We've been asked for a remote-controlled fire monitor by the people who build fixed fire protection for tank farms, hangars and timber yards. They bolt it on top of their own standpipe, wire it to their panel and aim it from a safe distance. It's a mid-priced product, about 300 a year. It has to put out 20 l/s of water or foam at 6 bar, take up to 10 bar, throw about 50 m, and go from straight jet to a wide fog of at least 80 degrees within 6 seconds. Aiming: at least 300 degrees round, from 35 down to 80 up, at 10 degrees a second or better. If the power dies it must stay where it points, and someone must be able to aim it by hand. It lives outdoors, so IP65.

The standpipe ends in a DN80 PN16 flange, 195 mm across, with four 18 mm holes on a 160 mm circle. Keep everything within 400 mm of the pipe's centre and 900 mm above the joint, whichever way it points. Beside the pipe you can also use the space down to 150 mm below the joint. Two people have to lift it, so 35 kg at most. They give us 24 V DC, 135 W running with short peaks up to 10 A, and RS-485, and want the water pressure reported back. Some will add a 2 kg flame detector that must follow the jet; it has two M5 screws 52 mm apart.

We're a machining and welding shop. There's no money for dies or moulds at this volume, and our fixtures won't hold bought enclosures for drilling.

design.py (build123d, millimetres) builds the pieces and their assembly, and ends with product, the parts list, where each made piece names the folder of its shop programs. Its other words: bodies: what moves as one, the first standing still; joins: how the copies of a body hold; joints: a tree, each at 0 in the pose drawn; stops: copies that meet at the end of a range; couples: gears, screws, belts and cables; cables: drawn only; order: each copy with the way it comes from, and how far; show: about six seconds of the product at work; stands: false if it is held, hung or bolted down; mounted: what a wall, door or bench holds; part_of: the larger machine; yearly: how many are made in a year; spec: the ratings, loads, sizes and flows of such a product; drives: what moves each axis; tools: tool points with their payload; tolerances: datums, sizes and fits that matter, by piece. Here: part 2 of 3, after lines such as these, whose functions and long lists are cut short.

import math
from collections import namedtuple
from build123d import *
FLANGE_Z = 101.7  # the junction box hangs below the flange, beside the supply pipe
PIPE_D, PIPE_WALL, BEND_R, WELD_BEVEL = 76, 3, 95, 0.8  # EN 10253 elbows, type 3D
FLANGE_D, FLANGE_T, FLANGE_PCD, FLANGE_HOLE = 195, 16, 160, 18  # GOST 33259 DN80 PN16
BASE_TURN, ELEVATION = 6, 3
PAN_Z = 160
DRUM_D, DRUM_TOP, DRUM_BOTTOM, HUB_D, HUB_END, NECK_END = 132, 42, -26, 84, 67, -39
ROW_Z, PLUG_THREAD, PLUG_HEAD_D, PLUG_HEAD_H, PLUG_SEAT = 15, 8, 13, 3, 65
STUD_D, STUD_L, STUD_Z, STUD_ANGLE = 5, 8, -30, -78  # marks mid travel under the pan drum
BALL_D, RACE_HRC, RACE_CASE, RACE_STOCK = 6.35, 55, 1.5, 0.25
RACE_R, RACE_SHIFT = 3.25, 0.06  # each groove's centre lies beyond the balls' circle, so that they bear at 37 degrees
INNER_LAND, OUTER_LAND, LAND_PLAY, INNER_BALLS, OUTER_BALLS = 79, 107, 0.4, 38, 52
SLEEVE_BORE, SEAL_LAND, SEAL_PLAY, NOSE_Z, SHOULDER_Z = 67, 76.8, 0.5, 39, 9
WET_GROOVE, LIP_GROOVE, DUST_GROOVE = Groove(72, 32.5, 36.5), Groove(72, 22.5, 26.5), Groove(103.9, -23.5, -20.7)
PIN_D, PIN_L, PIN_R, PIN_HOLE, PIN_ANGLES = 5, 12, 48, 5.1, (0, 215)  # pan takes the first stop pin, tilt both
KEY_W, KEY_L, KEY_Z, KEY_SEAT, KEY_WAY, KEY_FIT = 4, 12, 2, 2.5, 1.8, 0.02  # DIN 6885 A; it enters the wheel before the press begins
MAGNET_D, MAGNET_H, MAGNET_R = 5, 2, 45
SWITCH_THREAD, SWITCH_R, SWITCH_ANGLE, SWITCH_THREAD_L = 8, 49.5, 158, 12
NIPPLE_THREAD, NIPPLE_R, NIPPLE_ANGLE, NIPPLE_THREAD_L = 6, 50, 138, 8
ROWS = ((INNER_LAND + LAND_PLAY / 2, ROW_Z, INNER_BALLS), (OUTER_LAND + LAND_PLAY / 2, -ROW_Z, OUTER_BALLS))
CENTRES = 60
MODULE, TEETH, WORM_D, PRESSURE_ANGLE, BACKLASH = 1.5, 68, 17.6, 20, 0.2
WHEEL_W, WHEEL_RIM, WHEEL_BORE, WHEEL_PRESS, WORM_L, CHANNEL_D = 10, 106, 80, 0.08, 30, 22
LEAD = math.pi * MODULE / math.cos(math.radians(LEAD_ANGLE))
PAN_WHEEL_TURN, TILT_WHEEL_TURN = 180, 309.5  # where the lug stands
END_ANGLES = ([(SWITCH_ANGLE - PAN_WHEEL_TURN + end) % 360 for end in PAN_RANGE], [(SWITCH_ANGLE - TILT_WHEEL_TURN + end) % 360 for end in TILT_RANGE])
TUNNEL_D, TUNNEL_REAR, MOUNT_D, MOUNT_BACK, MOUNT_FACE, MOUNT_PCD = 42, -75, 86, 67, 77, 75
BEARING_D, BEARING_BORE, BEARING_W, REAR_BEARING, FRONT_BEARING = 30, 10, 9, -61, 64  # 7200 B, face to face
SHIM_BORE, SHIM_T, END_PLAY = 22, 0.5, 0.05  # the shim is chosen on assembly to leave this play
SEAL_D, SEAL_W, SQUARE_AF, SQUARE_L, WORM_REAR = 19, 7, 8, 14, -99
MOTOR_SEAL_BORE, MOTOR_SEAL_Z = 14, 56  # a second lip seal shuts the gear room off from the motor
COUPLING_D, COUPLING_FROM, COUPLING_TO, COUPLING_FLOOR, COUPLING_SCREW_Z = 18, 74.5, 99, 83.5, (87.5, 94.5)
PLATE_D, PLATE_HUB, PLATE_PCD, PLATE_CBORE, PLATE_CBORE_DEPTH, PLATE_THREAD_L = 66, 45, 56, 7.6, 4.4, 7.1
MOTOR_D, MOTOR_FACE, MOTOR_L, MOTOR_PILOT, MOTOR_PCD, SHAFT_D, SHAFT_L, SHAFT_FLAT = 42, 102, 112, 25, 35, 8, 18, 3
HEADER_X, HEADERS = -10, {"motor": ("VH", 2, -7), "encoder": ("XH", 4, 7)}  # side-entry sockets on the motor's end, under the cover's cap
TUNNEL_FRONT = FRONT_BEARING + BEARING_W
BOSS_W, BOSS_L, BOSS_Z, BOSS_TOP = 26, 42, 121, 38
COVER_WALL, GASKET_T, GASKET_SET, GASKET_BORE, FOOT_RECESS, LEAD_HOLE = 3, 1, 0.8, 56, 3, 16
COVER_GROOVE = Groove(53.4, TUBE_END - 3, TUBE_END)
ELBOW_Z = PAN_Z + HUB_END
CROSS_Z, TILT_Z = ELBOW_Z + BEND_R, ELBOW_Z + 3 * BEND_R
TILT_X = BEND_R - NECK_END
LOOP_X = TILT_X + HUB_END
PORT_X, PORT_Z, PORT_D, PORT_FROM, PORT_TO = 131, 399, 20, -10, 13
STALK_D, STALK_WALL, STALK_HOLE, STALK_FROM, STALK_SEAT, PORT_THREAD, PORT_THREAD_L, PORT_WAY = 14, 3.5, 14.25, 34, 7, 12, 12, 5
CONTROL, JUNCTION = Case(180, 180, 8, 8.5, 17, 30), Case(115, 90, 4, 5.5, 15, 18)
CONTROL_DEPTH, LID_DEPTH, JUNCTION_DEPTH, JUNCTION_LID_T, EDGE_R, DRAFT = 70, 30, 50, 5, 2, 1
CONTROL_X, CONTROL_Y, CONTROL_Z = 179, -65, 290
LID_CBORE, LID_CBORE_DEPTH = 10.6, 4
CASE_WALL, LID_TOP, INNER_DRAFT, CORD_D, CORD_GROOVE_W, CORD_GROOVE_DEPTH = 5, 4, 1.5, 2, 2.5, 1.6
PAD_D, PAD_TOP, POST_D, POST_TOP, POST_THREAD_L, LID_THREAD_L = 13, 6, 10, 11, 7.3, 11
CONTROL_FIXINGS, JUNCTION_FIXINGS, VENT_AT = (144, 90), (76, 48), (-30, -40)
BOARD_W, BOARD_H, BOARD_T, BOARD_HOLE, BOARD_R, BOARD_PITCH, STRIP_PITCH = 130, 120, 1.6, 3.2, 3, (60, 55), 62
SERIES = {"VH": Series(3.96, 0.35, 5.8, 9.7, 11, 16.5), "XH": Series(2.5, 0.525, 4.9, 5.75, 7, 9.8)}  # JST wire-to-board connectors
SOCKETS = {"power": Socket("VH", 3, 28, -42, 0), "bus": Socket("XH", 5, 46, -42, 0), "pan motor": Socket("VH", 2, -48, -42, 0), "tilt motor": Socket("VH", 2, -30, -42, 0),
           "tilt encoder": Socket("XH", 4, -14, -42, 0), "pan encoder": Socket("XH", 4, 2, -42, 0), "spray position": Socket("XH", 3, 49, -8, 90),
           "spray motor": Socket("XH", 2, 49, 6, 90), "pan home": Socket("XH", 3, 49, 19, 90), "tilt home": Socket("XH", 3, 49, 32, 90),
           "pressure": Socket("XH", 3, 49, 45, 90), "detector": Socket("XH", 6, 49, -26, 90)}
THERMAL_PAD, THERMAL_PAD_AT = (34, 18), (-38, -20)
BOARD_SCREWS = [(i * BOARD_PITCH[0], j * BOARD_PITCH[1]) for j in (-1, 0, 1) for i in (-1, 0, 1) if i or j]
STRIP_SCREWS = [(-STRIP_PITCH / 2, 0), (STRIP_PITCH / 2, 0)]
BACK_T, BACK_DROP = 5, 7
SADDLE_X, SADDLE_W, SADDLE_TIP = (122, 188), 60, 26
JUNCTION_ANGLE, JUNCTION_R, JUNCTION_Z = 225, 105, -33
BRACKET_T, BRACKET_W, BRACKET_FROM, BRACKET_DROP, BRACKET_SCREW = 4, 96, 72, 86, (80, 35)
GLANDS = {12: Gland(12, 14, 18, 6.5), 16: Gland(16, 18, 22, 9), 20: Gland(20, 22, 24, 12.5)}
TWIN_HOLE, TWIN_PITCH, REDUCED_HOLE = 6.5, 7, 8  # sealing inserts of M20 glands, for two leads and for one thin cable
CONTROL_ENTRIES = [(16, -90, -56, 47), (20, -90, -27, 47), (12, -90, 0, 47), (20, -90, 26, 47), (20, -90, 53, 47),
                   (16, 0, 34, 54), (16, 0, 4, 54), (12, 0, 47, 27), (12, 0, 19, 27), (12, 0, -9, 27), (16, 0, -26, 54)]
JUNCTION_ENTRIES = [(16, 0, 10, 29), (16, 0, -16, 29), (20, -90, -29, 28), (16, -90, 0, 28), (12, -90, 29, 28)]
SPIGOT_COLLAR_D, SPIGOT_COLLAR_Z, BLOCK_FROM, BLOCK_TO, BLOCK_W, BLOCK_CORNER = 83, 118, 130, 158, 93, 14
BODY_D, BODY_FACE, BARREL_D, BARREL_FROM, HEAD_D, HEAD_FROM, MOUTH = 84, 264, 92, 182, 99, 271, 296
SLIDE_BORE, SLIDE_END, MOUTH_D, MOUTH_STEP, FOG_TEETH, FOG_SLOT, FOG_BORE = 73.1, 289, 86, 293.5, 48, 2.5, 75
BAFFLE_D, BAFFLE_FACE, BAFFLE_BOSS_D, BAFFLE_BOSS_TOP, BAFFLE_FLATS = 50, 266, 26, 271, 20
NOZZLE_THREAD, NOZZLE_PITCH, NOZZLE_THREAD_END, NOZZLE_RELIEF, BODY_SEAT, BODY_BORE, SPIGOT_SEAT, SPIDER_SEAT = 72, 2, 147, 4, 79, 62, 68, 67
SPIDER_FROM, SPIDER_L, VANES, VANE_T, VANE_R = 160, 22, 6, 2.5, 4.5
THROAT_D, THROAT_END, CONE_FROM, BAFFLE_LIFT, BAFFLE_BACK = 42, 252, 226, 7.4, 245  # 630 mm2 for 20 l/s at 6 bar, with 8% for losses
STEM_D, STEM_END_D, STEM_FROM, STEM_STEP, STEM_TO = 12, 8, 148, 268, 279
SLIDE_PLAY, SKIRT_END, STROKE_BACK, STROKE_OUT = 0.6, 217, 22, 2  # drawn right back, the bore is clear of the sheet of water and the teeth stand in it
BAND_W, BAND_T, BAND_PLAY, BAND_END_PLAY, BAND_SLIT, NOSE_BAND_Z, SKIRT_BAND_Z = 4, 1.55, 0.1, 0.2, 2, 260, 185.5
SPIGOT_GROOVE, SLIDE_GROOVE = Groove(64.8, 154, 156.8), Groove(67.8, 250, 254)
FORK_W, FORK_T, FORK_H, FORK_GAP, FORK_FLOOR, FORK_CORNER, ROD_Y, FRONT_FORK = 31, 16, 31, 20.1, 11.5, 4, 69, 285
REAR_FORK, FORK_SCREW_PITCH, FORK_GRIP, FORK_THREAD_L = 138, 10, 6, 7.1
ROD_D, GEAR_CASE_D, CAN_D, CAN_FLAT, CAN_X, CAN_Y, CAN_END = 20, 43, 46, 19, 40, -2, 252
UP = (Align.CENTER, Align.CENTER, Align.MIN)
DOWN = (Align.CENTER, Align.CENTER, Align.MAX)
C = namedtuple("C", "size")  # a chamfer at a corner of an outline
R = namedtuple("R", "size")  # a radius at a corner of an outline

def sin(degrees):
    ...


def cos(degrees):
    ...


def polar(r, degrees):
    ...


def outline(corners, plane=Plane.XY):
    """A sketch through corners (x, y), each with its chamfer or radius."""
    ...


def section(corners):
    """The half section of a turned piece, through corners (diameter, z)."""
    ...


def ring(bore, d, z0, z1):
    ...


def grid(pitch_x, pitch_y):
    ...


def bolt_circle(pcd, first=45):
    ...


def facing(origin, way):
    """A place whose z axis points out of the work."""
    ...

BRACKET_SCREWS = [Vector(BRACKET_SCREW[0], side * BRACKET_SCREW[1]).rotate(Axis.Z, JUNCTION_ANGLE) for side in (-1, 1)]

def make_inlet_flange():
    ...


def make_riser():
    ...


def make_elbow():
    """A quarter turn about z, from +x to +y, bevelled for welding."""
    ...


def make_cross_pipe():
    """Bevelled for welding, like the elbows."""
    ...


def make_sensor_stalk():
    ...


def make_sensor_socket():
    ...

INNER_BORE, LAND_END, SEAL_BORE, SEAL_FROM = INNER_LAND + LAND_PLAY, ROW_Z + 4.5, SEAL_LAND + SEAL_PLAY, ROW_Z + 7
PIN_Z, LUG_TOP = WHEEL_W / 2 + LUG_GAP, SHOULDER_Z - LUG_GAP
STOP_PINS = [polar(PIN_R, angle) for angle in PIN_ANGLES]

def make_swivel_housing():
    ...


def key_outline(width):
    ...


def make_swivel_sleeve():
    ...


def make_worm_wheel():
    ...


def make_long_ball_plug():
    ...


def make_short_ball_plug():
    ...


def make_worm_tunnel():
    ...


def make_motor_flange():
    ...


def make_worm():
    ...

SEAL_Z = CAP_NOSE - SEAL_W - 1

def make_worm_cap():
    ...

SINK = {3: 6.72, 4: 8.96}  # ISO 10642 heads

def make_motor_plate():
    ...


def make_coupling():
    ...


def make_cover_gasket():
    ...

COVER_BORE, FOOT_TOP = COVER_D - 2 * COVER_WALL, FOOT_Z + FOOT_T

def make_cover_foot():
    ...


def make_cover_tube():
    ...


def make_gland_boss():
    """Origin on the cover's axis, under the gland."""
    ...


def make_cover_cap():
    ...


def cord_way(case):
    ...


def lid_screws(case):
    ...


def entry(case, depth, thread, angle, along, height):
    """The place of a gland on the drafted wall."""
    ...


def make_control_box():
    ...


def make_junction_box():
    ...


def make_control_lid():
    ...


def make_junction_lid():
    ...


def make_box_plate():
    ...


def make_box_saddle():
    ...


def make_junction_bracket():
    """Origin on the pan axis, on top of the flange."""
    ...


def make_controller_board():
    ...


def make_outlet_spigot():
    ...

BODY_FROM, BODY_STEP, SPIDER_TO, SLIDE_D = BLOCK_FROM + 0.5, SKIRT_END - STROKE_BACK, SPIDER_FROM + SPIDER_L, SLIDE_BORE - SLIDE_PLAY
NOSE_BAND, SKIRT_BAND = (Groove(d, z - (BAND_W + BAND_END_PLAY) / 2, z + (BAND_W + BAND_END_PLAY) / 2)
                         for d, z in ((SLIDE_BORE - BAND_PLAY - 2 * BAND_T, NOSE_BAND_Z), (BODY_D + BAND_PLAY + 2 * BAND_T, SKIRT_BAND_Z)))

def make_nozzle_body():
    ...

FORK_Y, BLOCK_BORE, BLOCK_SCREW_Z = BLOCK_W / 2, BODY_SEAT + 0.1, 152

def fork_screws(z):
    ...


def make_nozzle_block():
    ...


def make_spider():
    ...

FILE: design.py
STEM = [(0, STEM_FROM), (STEM_END_D, STEM_FROM, C(0.8)), (STEM_END_D, SPIDER_TO), (STEM_D, SPIDER_TO), (STEM_D, BAFFLE_BACK), (STEM_END_D, BAFFLE_BACK),
        (STEM_END_D, STEM_STEP, C(0.4)), (6, STEM_STEP), (6, STEM_TO, C(0.6)), (0, STEM_TO)]


def make_baffle_stem():
    with BuildPart() as stem:
        revolve(section(STEM), Axis.Z)
    return stem.part


def baffle_cone(z):
    return THROAT_D + 2 * (z - THROAT_END - BAFFLE_LIFT)


BAFFLE_RIM = THROAT_END + BAFFLE_LIFT + (BAFFLE_D - THROAT_D) / 2
BAFFLE = [(STEM_END_D + 0.1, BAFFLE_BACK), (baffle_cone(BAFFLE_BACK), BAFFLE_BACK), (BAFFLE_D, BAFFLE_RIM, R(4)), (BAFFLE_D, BAFFLE_FACE, C(0.5)), (BAFFLE_BOSS_D, BAFFLE_FACE),
          (BAFFLE_BOSS_D, BAFFLE_BOSS_TOP, C(0.5)), (STEM_END_D + 0.1, BAFFLE_BOSS_TOP)]


def make_baffle():
    with BuildPart() as baffle:
        revolve(section(BAFFLE), Axis.Z)
        with BuildSketch(Plane.XY.offset(BAFFLE_FACE)):
            Circle(BAFFLE_BOSS_D)
            Rectangle(2 * BAFFLE_BOSS_D, BAFFLE_FLATS, mode=Mode.SUBTRACT)
        extrude(amount=BAFFLE_BOSS_TOP - BAFFLE_FACE, mode=Mode.SUBTRACT)
    return baffle.part


SKIRT_BORE = BODY_D + SLIDE_PLAY
NOZZLE_SLEEVE = [(SKIRT_BORE, BARREL_FROM, C(0.3)), (BARREL_D, BARREL_FROM, C(1)), (BARREL_D, HEAD_FROM - 3), (HEAD_D, HEAD_FROM), (HEAD_D, MOUTH, R(2)), (MOUTH_D, MOUTH, C(1)),
                 (MOUTH_D, MOUTH_STEP), (FOG_BORE, MOUTH_STEP), (FOG_BORE, SLIDE_END + (FOG_BORE - SLIDE_BORE) / 2), (SLIDE_BORE, SLIDE_END),
                 (SLIDE_BORE, SKIRT_END + 2.5), (SLIDE_BORE + 2, SKIRT_END), (SKIRT_BORE, SKIRT_END)]
FORK_SEAT_END = FRONT_FORK + FORK_T / 2
FOG_FLOOR = Plane((SLIDE_BORE / 2, 0, SLIDE_END), x_dir=(0, 1, 0), z_dir=(1, 0, 1))  # from the end of the bore, along the sheet of water
FOG_SLOT_L = (MOUTH_STEP - SLIDE_END) / sin(45) + 1


def fog_slot():
    with BuildPart() as slot:
        with BuildSketch(FOG_FLOOR):
            SlotOverall(4 * FOG_SLOT, FOG_SLOT, rotation=90, align=(Align.MIN, Align.CENTER))
        extrude(amount=FOG_SLOT_L)
    return slot.part


def make_nozzle_sleeve():
    slot = fog_slot()
    with BuildPart() as sleeve:
        revolve(section(NOZZLE_SLEEVE), Axis.Z)
        revolve(ring(BODY_D, *SKIRT_BAND), Axis.Z, mode=Mode.SUBTRACT)
        # half the sheet leaves through the slots, and the teeth between them turn the other half into the heart of the cone
        with PolarLocations(0, FOG_TEETH):
            add(slot, mode=Mode.SUBTRACT)
        # seat for the fork
        with Locations((0, FORK_Y, FORK_SEAT_END)):
            Box(HEAD_D, HEAD_D - BLOCK_W, 2 * FORK_T, align=(Align.CENTER, Align.MIN, Align.MAX), mode=Mode.SUBTRACT)
        with Locations(*fork_screws(FRONT_FORK)):
            Hole(4 / 2, FORK_THREAD_L)
    return sleeve.part


FORK_PIN = ROD_Y - FORK_Y
FORK_SIDE = [(-FORK_T / 2, 0), (FORK_T / 2, 0), (FORK_T / 2, FORK_H, C(FORK_CORNER)), (-FORK_T / 2, FORK_H, C(FORK_CORNER))]


def make_actuator_fork():
    """Stands on z = 0, with its pin along x."""
    with BuildPart() as fork:
        extrude(outline(FORK_SIDE, Plane.YZ), FORK_W / 2, both=True)
        with Locations((0, 0, FORK_FLOOR)):
            Box(FORK_GAP, FORK_T, FORK_H, align=UP, mode=Mode.SUBTRACT)
        with Locations(*[(side * FORK_SCREW_PITCH / 2, 0, FORK_FLOOR) for side in (-1, 1)]):
            CounterBoreHole(4.5 / 2, PLATE_CBORE / 2, FORK_FLOOR - FORK_GRIP)
        with Locations(facing((FORK_W / 2, 0, FORK_PIN), (1, 0, 0))):
            Hole(6.1 / 2)
    return fork.part


# ---------------------------------------------------------------- bought parts

def hexagon(af, z=0.0):
    return outline([polar(af / 2 / cos(30), 60 * k) for k in range(6)], Plane.XY.offset(z))


def shank(d, length):
    return [(0, -length), (d, -length, C(0.1 * d))]


def make_cap_screw(d, length):
    head, key = {4: (7, 3), 5: (8.5, 4), 6: (10, 5)}[d]
    with BuildPart() as screw:
        revolve(section(shank(d, length) + [(d, 0), (head, 0), (head, d, C(0.1 * d)), (0, d)]), Axis.Z)
        extrude(hexagon(key, 0.45 * d), d, mode=Mode.SUBTRACT)
    return screw.part


def make_countersunk_screw(d, length):
    with BuildPart() as screw:
        revolve(section(shank(d, length) + [(d, (d - SINK[d]) / 2), (SINK[d], 0), (0, 0)]), Axis.Z)
        extrude(hexagon(0.65 * d, -0.44 * d), d, mode=Mode.SUBTRACT)
    return screw.part


def make_pan_screw(d, length):
    head, height = {3: (5.6, 2.4), 5: (9.5, 3.7)}[d]
    with BuildPart() as screw:
        revolve(section(shank(d, length) + [(d, 0), (head, 0), (head, height, R(0.55 * height)), (0, height)]), Axis.Z)
        with BuildSketch(Plane.XY.offset(0.4 * height)):
            Rectangle(d, 0.22 * d)
            Rectangle(0.22 * d, d)
        extrude(amount=height, mode=Mode.SUBTRACT)
    return screw.part


def make_button_screw(d, length):
    with BuildPart() as screw:
        revolve(section(shank(d, length) + [(d, 0), (1.75 * d, 0), (1.75 * d, 0.55 * d, R(0.47 * d)), (0, 0.55 * d)]), Axis.Z)
        extrude(hexagon(4, 1.2), d, mode=Mode.SUBTRACT)
    return screw.part


def make_set_screw(d, length):
    with BuildPart() as screw:
        revolve(section(shank(d, length) + [(d, 0), (0, 0)]), Axis.Z)
        extrude(hexagon(d / 2, -0.39 * length), d, mode=Mode.SUBTRACT)
    return screw.part


def hex_body(af, height, z=0.0):
    with BuildPart() as body:
        revolve(section([(0, z), (1.16 * af, z, C(0.06 * af)), (1.16 * af, z + height, C(0.06 * af)), (0, z + height)]), Axis.Z)
        extrude(hexagon(af, z), height, mode=Mode.INTERSECT)
    return body.part


def make_flange_bolt():
    # the shank goes on through the standpipe's flange to its nut, and is drawn only as far as the joint
    with BuildPart() as bolt:
        add(hex_body(24, 10))
        revolve(section(shank(16, FLANGE_T) + [(16, 0), (0, 0)]), Axis.Z)
    return bolt.part


def make_nut(d, af, height, crown=(), depth=20):
    with BuildPart() as nut:
        add(hex_body(af, height))
        if crown:
            revolve(section([(0, height), (crown[0], height), (crown[0], crown[1], R(crown[2])), (0, crown[1])]), Axis.Z)
        Cylinder(d / 2, depth, align=UP, mode=Mode.SUBTRACT)
    return nut.part


def make_ring(bore, d, height):
    with BuildPart() as part:
        revolve(ring(bore, d, 0, height), Axis.Z)
    return part.part


def make_bearing_ring(seat, gap):
    land, track, z0, z1 = 16.4 + 2 * gap, 14 + 2 * gap, BEARING_W / 3 + gap, 2 * BEARING_W / 3 - gap
    with BuildPart() as part:
        revolve(section([(seat, 0), (land, 0), (land, z0), (track, z0), (track, z1), (land, z1), (land, BEARING_W), (seat, BEARING_W)]), Axis.Z)
    return part.part


WASHER_T, SEALING_WASHER_T = 1.6, 1


def make_washer():
    return make_ring(6.4, 12, WASHER_T)


def make_pin(d, length):
    with BuildPart() as pin:
        revolve(section([(0, 0), (d, 0, C(0.1 * d)), (d, length, C(0.1 * d)), (0, length)]), Axis.Z)
    return pin.part


def make_ball():
    with BuildPart() as ball:
        Sphere(BALL_D / 2)
    return ball.part


def make_o_ring(bore, cord):
    with BuildPart() as o_ring:
        Torus((bore + cord) / 2, cord / 2)
    return o_ring.part


def make_lid_cord(case):
    way = outline(cord_way(case)).wire()
    with BuildPart() as cord:
        with BuildSketch(Plane(way @ 0, z_dir=way % 0)):
            Circle(CORD_D / 2)
        sweep(path=way)
    return cord.part


def make_shaft_seal(bore, d):
    """Its lip points to +z."""
    with BuildPart() as seal:
        revolve(section([(bore + 1, 0), (d + 0.1, 0, C(0.4)), (d + 0.1, SEAL_W), (d - 3, SEAL_W), (d - 3, 2), (bore + 3, 2), (bore + 2.5, 6), (bore - 0.3, 5)]), Axis.Z)
    return seal.part


def make_lip_ring():
    """Its two lips point to +z, toward the water."""
    bore, d = LIP_GROOVE.d, SEAL_BORE
    with BuildPart() as lip_ring:
        revolve(section([(bore + 0.2, 0), (d - 0.4, 0), (d + 0.4, 3.2), (d - 1, 3.5), ((bore + d) / 2, 1.5), (bore + 1, 3.5), (bore - 0.4, 3.2)]), Axis.Z)
    return lip_ring.part


def make_guide_band(bore):
    with BuildPart() as band:
        revolve(ring(bore, bore + 2 * BAND_T, -BAND_W / 2, BAND_W / 2), Axis.Z)
        Box(bore, BAND_SLIT, BAND_W, align=(Align.MIN, Align.CENTER, Align.CENTER), mode=Mode.SUBTRACT)
    return band.part


def make_wheel_key():
    shape = key_outline(KEY_W)
    with BuildPart() as key:
        extrude(shape, KEY_W)
    return key.part


def make_gland(size, bore=None, holes=1):
    gland = GLANDS[size]
    with BuildPart() as part:
        revolve(section([(0, -6), (size, -6, C(0.6)), (size, 0), (gland.af - 2, 0), (gland.af - 2, 8), (gland.af - 0.4, 8),
                         (gland.af - 0.4, gland.height, R(0.17 * gland.af)), (0, gland.height)]), Axis.Z)
        add(hex_body(gland.af, 3.5))
        add(hex_body(gland.af, gland.height - 13, 8))
        if holes:
            with GridLocations(TWIN_PITCH, 1, holes, 1):
                Hole((bore or gland.bore) / 2)
    return part.part


def make_vent():
    with BuildPart() as vent:
        add(hex_body(17, 6))
        revolve(section(shank(12, 6) + [(12, 0), (0, 0)]), Axis.Z)
    return vent.part


def header_place(series, _, y):
    """A socket that lies on the motor's end, open to +x."""
    return Location(Plane((HEADER_X, y, MOTOR_L + SERIES[series].depth / 2), x_dir=(0, 1, 0), z_dir=(1, 0, 0)))


def make_gearmotor():
    """Face at z = 0: gearhead, motor, and encoder with its two sockets."""
    sockets = [header_place(*header) * make_socket(*header[:2]) for header in HEADERS.values()]
    with BuildPart() as motor:
        revolve(section([(SHAFT_D + 0.04, -2), (MOTOR_PILOT, -2, C(0.3)), (MOTOR_PILOT, 0), (MOTOR_D, 0, C(0.5)), (MOTOR_D, 38), (MOTOR_D - 1, 38), (MOTOR_D - 1, MOTOR_L - 10, C(1)),
                         (MOTOR_D - 6, MOTOR_L - 10), (MOTOR_D - 6, MOTOR_L, C(1)), (0, MOTOR_L), (0, 16), (SHAFT_D + 0.04, 16)]), Axis.Z)
        add(sockets)
        with Locations(*bolt_circle(MOTOR_PCD)):
            Cylinder(4 / 2, 8, align=UP, mode=Mode.SUBTRACT)
    return motor.part


def make_gearmotor_shaft():
    with BuildPart() as shaft:
        revolve(section(shank(SHAFT_D, SHAFT_L) + [(SHAFT_D, 15.9), (0, 15.9)]), Axis.Z)
        with Locations((SHAFT_FLAT, 0, -SHAFT_L)):
            Box(SHAFT_D, SHAFT_D, SHAFT_L - 4, align=(Align.MIN, Align.CENTER, Align.MIN), mode=Mode.SUBTRACT)
    return shaft.part


SWITCH_H = 9


def make_home_switch():
    tip = SHOULDER_Z - DRUM_TOP
    with BuildPart() as switch:
        revolve(section([(0, tip), (6.5, tip, C(0.4)), (6.5, -SWITCH_THREAD_L), (SWITCH_THREAD, -SWITCH_THREAD_L), (SWITCH_THREAD, SWITCH_H, C(1)), (0, SWITCH_H)]), Axis.Z)
        add(hex_body(10, 4))
    return switch.part


def make_grease_nipple():
    with BuildPart() as nipple:
        revolve(section(shank(NIPPLE_THREAD, 5.5) + [(NIPPLE_THREAD, 0), (4.5, 5), (4.5, 6), (6.5, 7.3, R(1)), (6.5, 8.6, R(1)), (4, 10), (0, 10)]), Axis.Z)
        add(hex_body(7, 3))
    return nipple.part


SENSOR_L = 58


def make_pressure_sensor():
    with BuildPart() as sensor:
        revolve(section(shank(PORT_THREAD, 10) + [(PORT_THREAD, 0), (12, 16), (0, 16)]), Axis.Z)
        add(hex_body(22, 6))
    return sensor.part


def make_sensor_plug():
    with BuildPart() as plug:
        revolve(section([(0, 16.5), (12, 16.5), (12, 6), (23, 6, C(1)), (23, 20, C(1)), (20, 20), (20, 32), (16, 36), (16, 48), (10, 50), (9, SENSOR_L), (0, SENSOR_L)]), Axis.Z)
        with Locations((0, 0, 40)):
            Box(26, 10, 8)
    return plug.part


STRIP_H = 14


def make_terminal_strip():
    with BuildPart() as strip:
        Box(STRIP_PITCH + 10, 22, 2, align=UP)
        Box(STRIP_PITCH - 10, 22, STRIP_H, align=UP)
        with Locations((0, 0, STRIP_H)):
            with GridLocations(8.4, 1, 6, 1):
                Box(7, 22, 5, align=DOWN, mode=Mode.SUBTRACT)
        with Locations((0, 0, STRIP_H - 5)):
            with GridLocations(8.4, 11, 6, 2):
                Cylinder(2.8, 2.5, align=UP)
        with Locations(*STRIP_SCREWS):
            Hole(3.4 / 2)
    return strip.part


SOCKET_WALL, SOCKET_FLOOR, BARB, BARB_W, BARB_Z = 0.8, 2, 0.4, 2, 4


def make_socket(series, pins):
    size = SERIES[series]
    length = (pins - 1) * size.pitch + size.ends
    with BuildPart() as socket:
        Box(length, size.depth, size.height, align=UP)
        with Locations((0, 0, SOCKET_FLOOR)):
            Box(length - 2 * SOCKET_WALL, size.depth - 2 * SOCKET_WALL, size.height, align=UP, mode=Mode.SUBTRACT)
        with Locations((0, size.depth / 2, BARB_Z - 0.2)):
            Box(BARB_W + 0.4, 4 * SOCKET_WALL, 1.8, align=UP, mode=Mode.SUBTRACT)
    return socket.part


def make_plug(series, pins):
    """In the socket's coordinates; its barb keys it and latches in the socket's window."""
    size = SERIES[series]
    length, depth = (pins - 1) * size.pitch + size.ends - 2 * SOCKET_WALL - 0.1, size.depth - 2 * SOCKET_WALL - 0.1
    with BuildPart() as plug:
        with Locations((0, 0, SOCKET_FLOOR)):
            Box(length, depth, size.mated - SOCKET_FLOOR, align=UP)
        extrude(outline([(depth / 2, BARB_Z), (depth / 2 + BARB, BARB_Z + 1.3), (depth / 2, BARB_Z + 1.5)], Plane.YZ), BARB_W / 2, both=True)
        with Locations((0, 0, size.mated)):
            with GridLocations(size.pitch, 1, pins, 1):
                Box(0.7 * size.pitch, 0.7 * size.pitch, 2, align=DOWN, mode=Mode.SUBTRACT)
    return plug.part


def make_thermal_pad():
    """Squeezed between the board and the floor of the box, under the two motor bridges."""
    with BuildPart() as pad:
        Box(*THERMAL_PAD, POST_TOP - CASE_WALL + 0.8, align=UP)
    return pad.part


ROD_FROM, ROD_COLLAR = 80, 6


def make_actuator():
    """Origin at the tail pin: gear case, rod tube, and the motor beside it."""
    front, case_from, case_to = CAN_END - REAR_FORK, FORK_T / 2 + 0.5, 34
    with BuildPart() as actuator:
        with BuildSketch(Plane.XY.offset(case_from)):
            with Locations((CAN_X / 2, 0)):
                SlotCenterToCenter(CAN_X, GEAR_CASE_D)
        extrude(amount=case_to - case_from)
        can = [(0, case_to), (CAN_D, case_to), (CAN_D, front, R(1.5)), (23, front), (23, front + 5, R(1.5)), (0, front + 5)]
        revolve(Pos(CAN_X, CAN_Y) * section(can), Axis((CAN_X, CAN_Y, 0), (0, 0, 1)))
        split(bisect_by=Plane.YZ.offset(CAN_X + CAN_FLAT), keep=Keep.BOTTOM)
        with Locations(*[(CAN_X + side * 15, CAN_Y, front) for side in (-1, 1)]):
            Cylinder(2.8, 2, align=UP)
        with Locations(*[(CAN_X / 2 - 5, side * 16, case_to) for side in (-1, 1)]):
            Cylinder(3.5, 3, align=UP)
        with Locations((0, 0, case_to)):
            Cylinder(14, front - case_to, align=UP)
        with BuildSketch(Plane.XY.offset(front - 8)):
            RectangleRounded(30, 30, 4)
        extrude(amount=8)
        with Locations(*[(*at, front) for at in grid(22, 22)]):
            Cylinder(2.7, 2.5, align=UP)
        with BuildSketch(Plane.YZ):
            Circle(FORK_T / 2)
            Rectangle(FORK_T, case_from, align=(Align.CENTER, Align.MIN))
            Circle(6.1 / 2, mode=Mode.SUBTRACT)
        extrude(amount=ROD_D / 2, both=True)
        revolve(section([(0, ROD_FROM - STROKE_BACK), (ROD_D + 3.2, ROD_FROM - STROKE_BACK), (ROD_D + 3.2, ROD_FROM + ROD_COLLAR + STROKE_OUT),
                         (ROD_D + 0.1, ROD_FROM + ROD_COLLAR + STROKE_OUT), (ROD_D + 0.1, front), (0, front)]), Axis.Z, mode=Mode.SUBTRACT)
    return actuator.part


def make_actuator_rod():
    with BuildPart() as rod:
        revolve(section([(0, ROD_FROM), (ROD_D + 3, ROD_FROM), (ROD_D + 3, ROD_FROM + ROD_COLLAR), (ROD_D, ROD_FROM + ROD_COLLAR),
                         (ROD_D, MOUTH - REAR_FORK, C(1)), (0, MOUTH - REAR_FORK)]), Axis.Z)
        with Locations(facing((0, 0, FRONT_FORK - REAR_FORK), (1, 0, 0))):
            Hole(6.1 / 2)
    return rod.part


# ---------------------------------------------------------------- places

ORIGIN = Pos(0, 0, FLANGE_Z)
BASE = ORIGIN * Rot(0, 0, BASE_TURN)
PAN = ORIGIN * Pos(0, 0, PAN_Z)
TILT = ORIGIN * Location(Plane((TILT_X, 0, TILT_Z), x_dir=(0, -1, 0), z_dir=(1, 0, 0)))
SWIVELS = (PAN, TILT)
WHEEL_TURNS = (PAN_WHEEL_TURN, TILT_WHEEL_TURN)
WHEELS = [at * Rot(0, 0, turn) for at, turn in zip(SWIVELS, WHEEL_TURNS)]
DRIVES = [at * Location(Plane((0, CENTRES, 0), x_dir=(0, 1, 0), z_dir=(1, 0, 0))) for at in SWIVELS]
WORMS = [at * Rot(0, 0, TEETH * (turn - 90) % 360) for at, turn in zip(DRIVES, WHEEL_TURNS)]
COVERS = [at * Rot(0, 0, turn) for at, turn in zip(DRIVES, (180, 90))]
MOTORS = [at * Pos(0, 0, MOTOR_FACE) for at in COVERS]
MOTOR_PLUGS = {header[:2]: [at * header_place(*header) for at in MOTORS] for header in HEADERS.values()}
SWITCHES = [at * Pos(*polar(SWITCH_R, SWITCH_ANGLE), DRUM_TOP) for at in SWIVELS]
NOZZLE = ORIGIN * Pos(0, 0, TILT_Z) * Rot(90 - ELEVATION, 0, 0)
FORKS = [NOZZLE * Pos(0, FORK_Y, z) * Rot(-90, 0, 0) for z in (REAR_FORK, FRONT_FORK)]
ACTUATOR = NOZZLE * Pos(0, ROD_Y, REAR_FORK)
CONTROL_AT = ORIGIN * Pos(CONTROL_X, CONTROL_Y, CONTROL_Z) * Rot(90, 0, 0)
BRACKET_AT = BASE * Rot(0, 0, JUNCTION_ANGLE) * Pos(0, 0, FLANGE_T)
JUNCTION_AT = BRACKET_AT * Location(Plane((JUNCTION_R, 0, JUNCTION_Z - FLANGE_T), x_dir=(0, 1, 0), z_dir=(1, 0, 0)))
CONTROL_PADS = [CONTROL_AT * Pos(*at) for at in grid(*CONTROL_FIXINGS)]
JUNCTION_PADS = [JUNCTION_AT * Pos(*at) for at in grid(*JUNCTION_FIXINGS)]
PORT_AT = ORIGIN * Pos(PORT_X, 0, PORT_Z) * Rot(0, 90, 0)
UPRIGHT = Rot(90, 0, 0)
ELBOWS = [ORIGIN * Pos(BEND_R, 0, ELBOW_Z) * UPRIGHT * Rot(0, 0, 90), ORIGIN * Pos(LOOP_X, 0, CROSS_Z + BEND_R) * UPRIGHT * Rot(0, 0, -90),
          ORIGIN * Pos(LOOP_X, 0, CROSS_Z + BEND_R) * UPRIGHT, NOZZLE * Pos(BEND_R, 0, BEND_R) * UPRIGHT * Rot(0, 0, 180)]
GLAND_HOLES = ([(hole[0], CONTROL_AT * entry(CONTROL, CONTROL_DEPTH, *hole)) for hole in CONTROL_ENTRIES]
               + [(hole[0], JUNCTION_AT * entry(JUNCTION, JUNCTION_DEPTH, *hole)) for hole in JUNCTION_ENTRIES]
               + [(20, at * facing((BOSS_TOP, 0, BOSS_Z), (1, 0, 0))) for at in COVERS])
# Twin glands take the tilt leads out of the control box and each pair into its motor cover, turned to suit their leads; the reducing gland takes the thin coil.
# The blind gland waits for a flame detector's cable.
TWIN_GLANDS, REDUCING_GLAND, BLIND_GLAND = {1: 90, 16: 0, 17: -90}, 4, 10
GLAND_PLACES = [(size, at * Rot(0, 0, TWIN_GLANDS.get(k, 0))) for k, (size, at) in enumerate(GLAND_HOLES)]
GLAND_KINDS = [f"{'Twin gland' if k in TWIN_GLANDS else 'Reducing gland' if k == REDUCING_GLAND else 'Blind gland' if k == BLIND_GLAND else 'Gland'} M{size}" for k, (size, _) in enumerate(GLAND_HOLES)]
CONNECTORS = {}
for lead, socket in SOCKETS.items():
    CONNECTORS.setdefault(socket[:2], {})[lead] = CONTROL_AT * Pos(socket.x, socket.y, POST_TOP + BOARD_T) * Rot(0, 0, socket.turn)


def glands_of(kind):
    return [at for (_, at), its_kind in zip(GLAND_PLACES, GLAND_KINDS) if its_kind == kind]


def middle(groove):
    return Pos(0, 0, (groove.z0 + groove.z1) / 2)


def ball_angle(k, count):
    """How far ball k has rolled on from the loading hole: the far side fills first."""
    return (-1) ** k * ((count - k) // 2) * 360 / count


def point(at, x=0.0, y=0.0, z=0.0):
    return list((at * Pos(x, y, z)).position)


def way(at, x=0.0, y=0.0, z=1.0):
    return list((at * Pos(x, y, z)).position - at.position)


if __name__ == "__main__":
    def copies(piece, places):
        return [at * piece for at in places]

    def ringed(places, pcd, z, first=45, turn=Location()):
        return [at * Pos(x, y, z) * turn for at in places for x, y in bolt_circle(pcd, first)]

    OVER = Rot(180, 0, 0)
    assembly = Compound(children=[
        BASE * make_inlet_flange(),  # Inlet flange-1
        BASE * make_riser(),  # Riser-1
        *copies(make_flange_bolt(), [BASE * Pos(0, side * FLANGE_PCD / 2, FLANGE_T) for side in (-1, 1)]),  # Flange bolt
        *copies(make_elbow(), ELBOWS),  # Elbow
        ORIGIN * Location(Plane((BEND_R, 0, CROSS_Z), x_dir=(0, 0, 1), z_dir=(1, 0, 0))) * make_cross_pipe(),  # Cross pipe-1
        ORIGIN * Pos(PORT_X, 0, CROSS_Z + STALK_FROM) * make_sensor_stalk(),  # Sensor stalk-1
        PORT_AT * make_sensor_socket(),  # Sensor socket-1
        PORT_AT * Pos(0, 0, PORT_TO) * make_pressure_sensor(),  # Pressure sensor-1
        PORT_AT * Pos(0, 0, PORT_TO) * make_sensor_plug(),  # Sensor plug-1
        *copies(make_swivel_housing(), SWIVELS),  # Swivel housing
        *copies(make_swivel_sleeve(), WHEELS),  # Swivel sleeve
        *copies(make_worm_wheel(), WHEELS),  # Worm wheel
        PAN * Rot(0, 0, STUD_ANGLE) * facing((PIPE_D / 2, 0, STUD_Z), (1, 0, 0)) * make_pin(STUD_D, STUD_L),  # Index stud-1
        *copies(make_wheel_key(), WHEELS),  # Wheel key
        *copies(make_pin(PIN_D, PIN_L), [SWIVELS[i] * Pos(*STOP_PINS[k], PIN_Z) for i, k in ((0, 0), (1, 0), (1, 1))]),  # Housing stop pin
        *copies(make_pin(MAGNET_D, MAGNET_H), [at * Pos(*polar(MAGNET_R, angle), WHEEL_W / 2 - MAGNET_H) for at, ends in zip(WHEELS, END_ANGLES) for angle in ends]),  # Home magnet
        *copies(make_home_switch(), SWITCHES),  # Home switch
        *copies(make_grease_nipple(), [at * Pos(*polar(NIPPLE_R, NIPPLE_ANGLE), DRUM_TOP) for at in SWIVELS]),  # Grease nipple
        *copies(make_o_ring(WET_GROOVE.d, 3), [at * middle(WET_GROOVE) for at in WHEELS]),  # Swivel seal
        *copies(make_lip_ring(), [at * Pos(0, 0, LIP_GROOVE.z0) for at in WHEELS]),  # Swivel lip ring
        *copies(make_o_ring(DUST_GROOVE.d, 2), [at * middle(DUST_GROOVE) for at in WHEELS]),  # Dust seal
        *copies(make_ball(), [at * Pos(*polar(pitch / 2, ball_angle(k, n) - 90), z) for at in SWIVELS for pitch, z, n in ROWS for k in range(n)]),  # Ball
        *copies(make_long_ball_plug(), [at * Pos(0, -PLUG_SEAT, ROW_Z) * UPRIGHT * Rot(0, 0, 55) for at in SWIVELS]),  # Long ball plug
        *copies(make_short_ball_plug(), [at * Pos(0, -PLUG_SEAT, -ROW_Z) * UPRIGHT * Rot(0, 0, 60) for at in SWIVELS]),  # Short ball plug
        *copies(make_worm_tunnel(), DRIVES),  # Worm tunnel
        *copies(make_motor_flange(), DRIVES),  # Motor flange
        *copies(make_worm(), WORMS),  # Worm
        *copies(make_bearing_ring(BEARING_BORE, 0), [at * Pos(0, 0, z) for at in DRIVES for z in (REAR_BEARING, FRONT_BEARING)]),  # Bearing inner ring
        *copies(make_bearing_ring(BEARING_D, 0.05), [at * Pos(0, 0, z) for at in DRIVES for z in (REAR_BEARING, FRONT_BEARING)]),  # Bearing outer ring
        *copies(make_ring(SHIM_BORE, BEARING_D - 0.1, SHIM_T), [at * Pos(0, 0, REAR_BEARING - SHIM_T) for at in DRIVES]),  # Bearing shim
        *copies(make_worm_cap(), [at * Rot(0, 0, -12) for at in DRIVES]),  # Worm cap
        *copies(make_shaft_seal(BEARING_BORE, SEAL_D), [at * Pos(0, 0, SEAL_Z) for at in DRIVES]),  # Shaft seal
        *copies(make_shaft_seal(MOTOR_SEAL_BORE, BEARING_D), [at * Pos(0, 0, MOTOR_SEAL_Z + SEAL_W) * OVER for at in DRIVES]),  # Motor seal
        *copies(make_motor_plate(), DRIVES),  # Motor plate
        *copies(make_countersunk_screw(4, 10), ringed(DRIVES, PLATE_PCD, MOUNT_FACE, 0)),  # Plate screw
        *copies(make_gearmotor(), MOTORS),  # Gearmotor
        *copies(make_gearmotor_shaft(), [at * Pos(0, 0, MOTOR_FACE) for at in WORMS]),  # Gearmotor shaft
        *copies(make_cap_screw(4, 30), ringed(DRIVES, MOTOR_PCD, TUNNEL_FRONT + PLATE_CBORE_DEPTH, turn=OVER)),  # Motor screw
        *copies(make_coupling(), WORMS),  # Coupling
        *copies(make_set_screw(4, 5), [at * facing((SHAFT_FLAT + 5, 0, z), (1, 0, 0)) for at in WORMS for z in COUPLING_SCREW_Z]),  # Coupling screw

        *copies(make_cover_gasket(), [at * Pos(0, 0, MOUNT_FACE - (GASKET_T - GASKET_SET) / 2) for at in DRIVES]),  # Cover gasket
        *copies(make_cover_foot(), COVERS),  # Cover foot
        *copies(make_cover_tube(), COVERS),  # Cover tube
        *copies(make_gland_boss(), [at * Pos(0, 0, BOSS_Z) for at in COVERS]),  # Gland boss
        *copies(make_cover_cap(), [at * Rot(0, 0, turn) for at, turn in zip(DRIVES, (45, 20))]),  # Cover cap
        *copies(make_o_ring(COVER_GROOVE.d, 2), [at * middle(COVER_GROOVE) for at in DRIVES]),  # Cover seal
        *copies(make_cap_screw(5, 16), ringed(DRIVES, MOUNT_PCD, FOOT_TOP)),  # Cover screw
        *copies(make_box_saddle(), [ORIGIN * Location(Plane((x, 0, CROSS_Z), x_dir=(0, -1, 0), z_dir=(1, 0, 0))) for x in SADDLE_X]),  # Box saddle
        CONTROL_AT * Pos(0, 0, -BACK_T) * make_box_plate(),  # Box plate-1
        CONTROL_AT * make_control_box(),  # Control box-1
        CONTROL_AT * Pos(0, 0, CONTROL_DEPTH + LID_DEPTH) * OVER * make_control_lid(),  # Control lid-1
        CONTROL_AT * Pos(0, 0, CONTROL_DEPTH - CORD_GROOVE_DEPTH / 2) * make_lid_cord(CONTROL),  # Control lid seal-1
        *copies(make_pan_screw(5, 35), [CONTROL_AT * Pos(*at, CONTROL_DEPTH + LID_DEPTH - LID_CBORE_DEPTH) for at in lid_screws(CONTROL)]),  # Control lid screw
        CONTROL_AT * Pos(0, 0, POST_TOP) * make_controller_board(),  # Controller board-1
        *copies(make_pan_screw(3, 8), [CONTROL_AT * Pos(*at, POST_TOP + BOARD_T) for at in BOARD_SCREWS] + [JUNCTION_AT * Pos(*at, POST_TOP + 2) for at in STRIP_SCREWS]),  # Board screw
        CONTROL_AT * Pos(*THERMAL_PAD_AT, CASE_WALL) * make_thermal_pad(),  # Thermal pad-1
        *copies(make_socket("VH", 2), CONNECTORS["VH", 2].values()),  # Socket VH2
        *copies(make_socket("VH", 3), CONNECTORS["VH", 3].values()),  # Socket VH3
        *copies(make_socket("XH", 2), CONNECTORS["XH", 2].values()),  # Socket XH2
        *copies(make_socket("XH", 3), CONNECTORS["XH", 3].values()),  # Socket XH3
        *copies(make_socket("XH", 4), CONNECTORS["XH", 4].values()),  # Socket XH4
        *copies(make_socket("XH", 5), CONNECTORS["XH", 5].values()),  # Socket XH5
        *copies(make_socket("XH", 6), CONNECTORS["XH", 6].values()),  # Socket XH6
        *copies(make_plug("VH", 2), [*CONNECTORS["VH", 2].values(), *MOTOR_PLUGS["VH", 2]]),  # Plug VH2
        *copies(make_plug("VH", 3), CONNECTORS["VH", 3].values()),  # Plug VH3
        *copies(make_plug("XH", 2), CONNECTORS["XH", 2].values()),  # Plug XH2
        *copies(make_plug("XH", 3), CONNECTORS["XH", 3].values()),  # Plug XH3
        *copies(make_plug("XH", 4), [*CONNECTORS["XH", 4].values(), *MOTOR_PLUGS["XH", 4]]),  # Plug XH4
        *copies(make_plug("XH", 5), CONNECTORS["XH", 5].values()),  # Plug XH5
        *copies(make_plug("XH", 6), CONNECTORS["XH", 6].values()),  # Plug XH6
        CONTROL_AT * Pos(*VENT_AT) * OVER * make_vent(),  # Box vent-1
        *copies(make_ring(5.7, 10, SEALING_WASHER_T), [at * Pos(0, 0, PAD_TOP) for at in CONTROL_PADS + JUNCTION_PADS]),  # Sealing washer
        *copies(make_cap_screw(5, 12), [at * Pos(0, 0, PAD_TOP + SEALING_WASHER_T) for at in CONTROL_PADS]),  # Box screw
        *copies(make_cap_screw(5, 16), [at * Pos(0, 0, PAD_TOP + SEALING_WASHER_T) for at in JUNCTION_PADS]),  # Junction screw
        *copies(make_nut(5, 8, 4.7), [at * Pos(0, 0, -BRACKET_T) * OVER for at in JUNCTION_PADS]),  # Junction nut
        BRACKET_AT * make_junction_bracket(),  # Junction bracket-1
        *copies(make_washer(), [BASE * Pos(at.X, at.Y, FLANGE_T + BRACKET_T) for at in BRACKET_SCREWS] + [NOZZLE * Pos(0, 0, BAFFLE_BOSS_TOP)]),  # Washer
        *copies(make_cap_screw(6, 16), [BASE * Pos(at.X, at.Y, FLANGE_T + BRACKET_T + WASHER_T) for at in BRACKET_SCREWS]),  # Bracket screw
        JUNCTION_AT * make_junction_box(),  # Junction box-1
        JUNCTION_AT * Pos(0, 0, JUNCTION_DEPTH) * make_junction_lid(),  # Junction lid-1
        JUNCTION_AT * Pos(0, 0, JUNCTION_DEPTH - CORD_GROOVE_DEPTH / 2) * make_lid_cord(JUNCTION),  # Junction lid seal-1
        *copies(make_countersunk_screw(3, 12), [JUNCTION_AT * Pos(*at, JUNCTION_DEPTH + JUNCTION_LID_T) for at in lid_screws(JUNCTION)]),  # Junction lid screw
        JUNCTION_AT * Pos(0, 0, POST_TOP) * make_terminal_strip(),  # Terminal strip-1
        *copies(make_gland(12), glands_of("Gland M12")),  # Gland M12
        *copies(make_gland(16), glands_of("Gland M16")),  # Gland M16
        *copies(make_gland(20), glands_of("Gland M20")),  # Gland M20
        *copies(make_gland(20, TWIN_HOLE, 2), glands_of("Twin gland M20")),  # Twin gland M20
        *copies(make_gland(20, REDUCED_HOLE), glands_of("Reducing gland M20")),  # Reducing gland M20
        *copies(make_gland(16, holes=0), glands_of("Blind gland M16")),  # Blind gland M16
        NOZZLE * make_outlet_spigot(),  # Outlet spigot-1
        NOZZLE * middle(SPIGOT_GROOVE) * make_o_ring(SPIGOT_GROOVE.d, 2),  # Spigot seal-1
        NOZZLE * make_nozzle_block(),  # Nozzle block-1
        NOZZLE * facing((-BODY_SEAT / 2 - 6, 0, BLOCK_SCREW_Z), (-1, 0, 0)) * make_set_screw(6, 6),  # Block screw-1
        NOZZLE * make_nozzle_body(),  # Nozzle body-1
        NOZZLE * middle(SLIDE_GROOVE) * make_o_ring(SLIDE_GROOVE.d, 3),  # Sleeve seal-1
        NOZZLE * middle(NOSE_BAND) * make_guide_band(NOSE_BAND.d),  # Nose guide band-1
        NOZZLE * middle(SKIRT_BAND) * make_guide_band(SKIRT_BAND.d - 2 * BAND_T),  # Skirt guide band-1
        NOZZLE * make_spider(),  # Spider-1
        NOZZLE * make_baffle_stem(),  # Baffle stem-1
        NOZZLE * Pos(0, 0, SPIDER_FROM) * OVER * make_nut(8, 13, 6.8, (12.2, 9.2, 1)),  # Stem nut-1
        NOZZLE * Rot(0, 0, -35) * make_baffle(),  # Baffle-1
        NOZZLE * Pos(0, 0, BAFFLE_BOSS_TOP + WASHER_T) * make_nut(6, 10, 4.8, (9.5, 12, 4.5), 7.2),  # Baffle nut-1
        NOZZLE * make_nozzle_sleeve(),  # Nozzle sleeve-1
        *copies(make_actuator_fork(), FORKS),  # Actuator fork
        *copies(make_cap_screw(4, 12), [at * Pos(side * FORK_SCREW_PITCH / 2, 0, FORK_GRIP) for at in FORKS for side in (-1, 1)]),  # Fork screw
        *copies(make_button_screw(6, 35), [at * facing((FORK_W / 2, 0, FORK_PIN), (1, 0, 0)) for at in FORKS]),  # Fork bolt
        *copies(make_nut(6, 10, 3), [at * facing((-FORK_W / 2, 0, FORK_PIN), (-1, 0, 0)) for at in FORKS]),  # Fork nut
        ACTUATOR * make_actuator(),  # Spray actuator-1
        ACTUATOR * make_actuator_rod(),  # Actuator rod-1
    ])

# ---------------------------------------------------------------- product

RED, GREY, BLACK, STEEL = "#e3241b paint", "#a7b1bc paint", "#2c2e33 anodised", "stainless steel"
BRAID, SHRINK, WHITE = "#a9a69c plastic", "#24262b rubber", "#f1f0ea plastic"
STAINLESS, RACE_STEEL, ALUMINIUM, CAST = "stainless steel 304", "alloy steel 42CrMo4", "aluminium 6061-T6", "aluminium A356"
GEARMOTOR = "brushed DC motor 42 mm, 24 V 45 W, with 25:1 gearhead (2.5 N m at 120 rpm), Hall encoder, suppression capacitors and two keyed sockets"
LINEAR_ACTUATOR = "linear actuator 24 V 8 W, 300 N, 5 mm/s, self-locking lead screw, with end switches and potentiometer"
PRESSURE_SENSOR = "pressure transmitter 0-16 bar, 5 V, M12x1.5 with bonded seal"
WORM_BEARING = f"sealed angular contact ball bearing 7200 B 2RS, {BEARING_BORE}x{BEARING_D}x{BEARING_W}"
BALLS = INNER_BALLS + OUTER_BALLS


def made(name, material, finish, *threads):
    return {name: {"folder": name.lower().replace(" ", "_"), "material": material, "finish": finish, **({"threads": list(threads)} if threads else {})}}


def bought(name, what, finish=STEEL, **more):
    return {name: {"bought": what, "finish": finish, **more}}


def thread(male, d, pitch, a, b):
    ends = [[0, 0, end] if isinstance(end, (int, float)) else list(end) for end in (a, b)]
    return {"male": male, "d": d, "pitch": pitch, "from": ends[0], "to": ends[1]}


def o_ring(name, size):
    return bought(name, f"ORING {size}", "black rubber", material="rubber NBR")


def land_limits(side, size):
    """The lands beside both races, which must run clear of each other; side is 1 in the housing and -1 on the sleeve."""
    return [{"at": [pitch / 2 + side * LAND_PLAY / 4, 0, z - math.copysign(RACE_R + 1, z)], "size": size} for pitch, z, _ in ROWS]


def guide_band(name, d):
    return bought(name, f"PTFE guide band {BAND_W}x{BAND_T}, slit, for {d:g} mm", "brown plastic", material="PTFE", flexible=True)


def named(piece, *numbers):
    return [f"{piece}-{n}" for n in numbers]


def each(piece, count, group=0):
    """The copies of a piece that belong to one of its groups."""
    return named(piece, *range(group * count + 1, (group + 1) * count + 1))


def gland_name(index):
    kind = GLAND_KINDS[index]
    return f"{kind}-{GLAND_KINDS[:index + 1].count(kind)}"


def put(names, at=Location(), toward=(0, 0, 1), travel=40, **more):
    return {"put": [names] if isinstance(names, str) else names, "from": way(at, *toward), "travel": travel, **more}


def first(name):
    return {"put": [name]}


def group(name, *steps):
    return {"group": name, "steps": list(steps)}


def put_glands(indices):
    return [put(gland_name(k), GLAND_PLACES[k][1], travel=12) for k in indices]


BACKWARD, PLUS_X, MINUS_X, PLUS_Y, MINUS_Y = (0, 0, -1), (1, 0, 0), (-1, 0, 0), (0, 1, 0), (0, -1, 0)
WORLD = Location()
STOP_PIN_NAMES = (named("Housing stop pin", 1), named("Housing stop pin", 2, 3))
MOTOR_PLUG_NAMES = [[f"Plug {series}{pins}-{len(CONNECTORS[series, pins]) + n}" for series, pins in MOTOR_PLUGS] for n in (1, 2)]


def housing_steps(i):
    n = i + 1
    return [group(f"housing {n}", first(f"Swivel housing-{n}"), put(f"Worm tunnel-{n}", SWIVELS[i], PLUS_Y, 60), put(f"Motor flange-{n}", DRIVES[i], travel=15))]


def sleeve_steps(i):
    n, at = i + 1, SWIVELS[i]
    return [put(f"Dust seal-{n}", at, travel=70), put(f"Wheel key-{n}", WHEELS[i], PLUS_X, 20), put(f"Worm wheel-{n}", at, travel=50), put(each("Home magnet", 2, i), at),
            put(f"Swivel lip ring-{n}", at, travel=20), put(f"Swivel seal-{n}", at, travel=15)]


def ball_steps(i):
    at, steps, number = SWIVELS[i], [], i * BALLS
    for (pitch, z, count), plug in zip(ROWS, ("Long ball plug", "Short ball plug")):
        for k in range(count):
            number += 1
            steps.append(put(f"Ball-{number}", at, MINUS_Y, (DRUM_D - pitch) / 2 + BALL_D, turn={"at": point(at), "axis": way(at), "angle": -ball_angle(k, count)}))
        steps.append(put(f"{plug}-{i + 1}", at, MINUS_Y, 30))
    return steps


def drive_steps(i):
    n, at = i + 1, DRIVES[i]
    bearing = lambda k: [f"Bearing inner ring-{2 * i + k}", f"Bearing outer ring-{2 * i + k}"]
    return [put(f"Worm-{n}", at, travel=180) | {"lead": LEAD, "at": point(at)},
            put(f"Motor seal-{n}", at, travel=30), put(bearing(1), at, BACKWARD, 50), put(bearing(2), at, travel=25), put(f"Bearing shim-{n}", at, BACKWARD, 45),
            group(f"worm cap {n}", first(f"Worm cap-{n}"), put(f"Shaft seal-{n}", at, travel=15)), put(f"@worm cap {n}", at, BACKWARD),
            group(f"motor {n}", {"put": [f"Gearmotor-{n}", f"Gearmotor shaft-{n}"]}, put(f"Coupling-{n}", at, BACKWARD, 20),
                  put(each("Coupling screw", 2, i), WORMS[i], PLUS_X, 12), put(f"Motor plate-{n}", at, BACKWARD), put(each("Motor screw", 4, i), at, BACKWARD)),
            put(f"@motor {n}", at, travel=20), put(each("Plate screw", 4, i), at, travel=15), put(f"Cover gasket-{n}", at, travel=155),
            group(f"cover {n}", first(f"Cover tube-{n}"), put(f"Cover foot-{n}", at, BACKWARD, 10), put(f"Gland boss-{n}", COVERS[i], PLUS_X, 10),
                  *put_glands([len(GLAND_PLACES) - 2 + i])),
            put(f"@cover {n}", at, travel=155), put(each("Cover screw", 4, i), at, travel=20),
            {"put": MOTOR_PLUG_NAMES[i], "path": [way(COVERS[i], 10, 0, 0), way(COVERS[i], 0, 0, 20)]},
            group(f"cover cap {n}", first(f"Cover cap-{n}"), put(f"Cover seal-{n}", at, BACKWARD, 15)), put(f"@cover cap {n}", at, travel=20),
            put([f"Home switch-{n}", f"Grease nipple-{n}"], SWIVELS[i], travel=35)]


def worm_body(i):
    return [f"{piece}-{i + 1}" for piece in ("Worm", "Coupling", "Gearmotor shaft")] + each("Coupling screw", 2, i) + each("Bearing inner ring", 2, i)


def wheel_set(i):
    return [f"{piece}-{i + 1}" for piece in ("Swivel sleeve", "Worm wheel", "Wheel key", "Swivel seal", "Swivel lip ring", "Dust seal")] + each("Home magnet", 2, i)


def swivel_joins(i):
    n = i + 1
    pairs = [("Worm tunnel", "Swivel housing", "weld"), ("Motor flange", "Worm tunnel", "weld"), ("Cover foot", "Cover tube", "weld"), ("Gland boss", "Cover tube", "weld"),
             ("Worm wheel", "Swivel sleeve", "press"), ("Wheel key", "Swivel sleeve", "press"), ("Shaft seal", "Worm cap", "press"), ("Motor seal", "Worm tunnel", "press")]
    return ([[f"{a}-{n}", f"{b}-{n}", how] for a, b, how in pairs]
            + [[pin, f"Swivel housing-{n}", "glue"] for pin in STOP_PIN_NAMES[i]] + [[magnet, f"Worm wheel-{n}", "glue"] for magnet in each("Home magnet", 2, i)]
            + [[plug, f"Gearmotor-{n}", "snap"] for plug in MOTOR_PLUG_NAMES[i]]
            + [[inner, f"Worm-{n}", "press"] for inner in each("Bearing inner ring", 2, i)])


CONTROL_GLANDS = range(len(CONTROL_ENTRIES))
JUNCTION_GLANDS = range(len(CONTROL_ENTRIES), len(CONTROL_ENTRIES) + len(JUNCTION_ENTRIES))
SOCKET_NAMES, PLUG_NAMES = ([copy for (series, pins), places in CONNECTORS.items() for copy in each(f"{half} {series}{pins}", len(places))] for half in ("Socket", "Plug"))
TURRET = (named("Elbow", 1, 2, 3) + SOCKET_NAMES + PLUG_NAMES + MOTOR_PLUG_NAMES[0] + MOTOR_PLUG_NAMES[1] + each("Housing stop pin", 3)
          + each("Ball", 2 * BALLS) + each("Bearing outer ring", 4) + each("Control lid screw", 4) + each("Box screw", 4) + each("Sealing washer", 4)
          + [copy for piece in ("Plate screw", "Motor screw", "Cover screw", "Board screw") for copy in each(piece, 8)]
          + [f"{piece}-1" for piece in ("Cross pipe", "Sensor stalk", "Sensor socket", "Pressure sensor", "Sensor plug", "Box plate", "Control box", "Control lid",
                                        "Control lid seal", "Controller board", "Thermal pad", "Box vent")]
          + [copy for piece in ("Swivel housing", "Home switch", "Grease nipple", "Long ball plug", "Short ball plug", "Worm tunnel", "Motor flange", "Worm cap", "Shaft seal", "Motor seal",
                                "Bearing shim", "Motor plate", "Gearmotor", "Cover gasket", "Cover foot", "Cover tube", "Gland boss", "Cover cap", "Cover seal", "Box saddle")
             for copy in each(piece, 2)]
          + [gland_name(k) for k in range(len(GLAND_PLACES)) if k not in JUNCTION_GLANDS])
BARREL = (wheel_set(1) + ["Elbow-4", "Washer-3", "Sleeve seal-1", "Nose guide band-1"] + each("Fork screw", 2)
          + [f"{piece}-1" for piece in ("Outlet spigot", "Spigot seal", "Nozzle block", "Block screw", "Nozzle body", "Spider", "Baffle stem", "Stem nut", "Baffle",
                                        "Baffle nut", "Actuator fork", "Fork bolt", "Fork nut", "Spray actuator")])


def stations(body, points, start=None, end=None):
    """Points above the flange, each with the direction of the cable there."""
    points = [Vector(p) + ORIGIN.position for p in points]
    ways = [points[min(k + 1, len(points) - 1)] - points[max(k - 1, 0)] for k in range(len(points))]
    ways[0], ways[-1] = Vector(start or ways[0]), Vector(end or ways[-1])
    return [[body, list(p), list(w.normalized())] for p, w in zip(points, ways)]


def across(direction):
    """Square to a cable, in the plane of the loop."""
    return Vector(direction).cross(Vector(0, 1, 0)).normalized()


def through_gland(body, index, outward, aside=0.0):
    size, at = GLAND_PLACES[index]
    ends = (-7, GLANDS[size].height + 2)[::1 if outward else -1]
    return [[body, point(at, aside, z=z), way(at, z=1 if outward else -1)] for z in ends]


def from_socket(name, index, aside=0.0):
    """From its pads, through socket and plug, out through a gland of the control box."""
    socket = SOCKETS[name]
    return [["turret", point(CONTROL_AT, socket.x, socket.y, POST_TOP + BOARD_T), way(CONTROL_AT)]] + through_gland("turret", index, True, aside)


def into_cover(i, aside):
    """The sheath ends just inside the cover's gland."""
    return through_gland("turret", len(GLAND_PLACES) - 2 + i, False, aside)


def to_motor(i, lead, header, pin):
    """A core from the end of its sheath, along the gap beside the motor, to its socket."""
    at, place = MOTORS[i], header_place(*header) * Pos(pin * SERIES[header[0]].pitch)
    angle = math.degrees(math.asin(place.position.Y / CORE_R))
    return ([lead["through"][-1]] + [["turret", point(at, *polar(CORE_R, angle), z), way(at)] for z in (BOSS_Z - MOTOR_FACE + 14, MOTOR_L - 3)]
            + [["turret", point(at * place, z=z), way(at * place, z=-1)] for z in (CORE_R - HEADER_X - 9, SOCKET_FLOOR)])


def beside(run, offset):
    return [[body, list(Vector(p) + across(w) * offset), w] for body, p, w in run]


def coil(spine, radius, turns, steps=6):
    """A retractile cord wound about a hanging curve."""
    curve, run = Edge.make_spline([Vector(p) for p in spine]), []
    for k in range(turns * steps + 1):
        t, angle = k / (turns * steps), 360 * k / steps
        side = across(curve % t)
        run.append(curve @ t + (side * cos(angle) + (curve % t).cross(side) * sin(angle)) * radius)
    return run


def to_strip(index, way_number):
    return through_gland("base", index, False) + [["base", point(JUNCTION_AT, 4.2 + 8.4 * way_number, 5.5 * (23 - 2 * index), POST_TOP + STRIP_H - 2.5), way(JUNCTION_AT, -1, 0, -1)]]


def cable(d, finish, *runs):
    return {"d": d, "finish": finish, "through": [[body, [round(v, 2) for v in p], [round(v, 3) for v in w]] for run in runs for body, p, w in run]}


def sleeved(lead, start, d):
    """Heat-shrink over the end of a braid, from one station to the next."""
    return {"d": d, "finish": SHRINK, "through": lead["through"][start:][:2]}


def tie(station, radius=7):
    """A cable tie round the two leads at a station."""
    body, p, w = station
    at = Location(Plane(p, across(w), w))
    return cable(2, WHITE, [[body, point(at, *polar(radius, angle)), way(at, *polar(1, angle + 90), 0)] for angle in range(0, 361, 90)])


TILT_ARC = stations("turret", [(161, -112, 153), (182, -110, 139), (209, -108, 138), (243, -106, 149), (279, -104, 177), (308, -102, 219), (319, -100, 262),
                               (314, -100, 312), (297, -104, 354), (268, -112, 399), (228, -120, 436)], (0.7, 0, -0.7), (-0.8, 0, 0.6))
ON_BARREL = stations("barrel", [(97, -54, 513), (81, -75, 531), (62, -100, 546), (54, -120, 570)], (-0.3, -0.2, 1), (-0.1, -0.55, 0.8))
# the bight between the saddles pays out as the barrel rises
BEHIND_BOX = [(290, -56, 278), (266, -50, 312), (244, -50, 354), (216, -50, 372), (188, -50, 363), (160, -50, 347), (132, -50, 364), (104, -50, 374), (66, -50, 372)]
CORE_R = MOTOR_D / 2 + 1.5
ACTUATOR_ENTRY = [["barrel", point(ACTUATOR, CAN_X + 12, 8, FORK_T / 2 + 0.5), way(ACTUATOR, 0, 0.7, 0.7)]]
POWER_COIL = coil([(241, -120, 86), (235, -125, 49), (231, -132, 12), (222, -140, -25), (203, -148, -60), (172, -154, -82), (140, -158, -86), (102, -160, -78),
                   (68, -160, -62), (32, -158, -36)], 9.5, 28)
BUS_COIL = coil([(220, -96, 128), (202, -92, 94), (178, -90, 59), (149, -95, 22), (118, -105, -10), (82, -118, -42), (44, -130, -61), (12, -136, -68), (-5, -139, -68)], 7, 47)
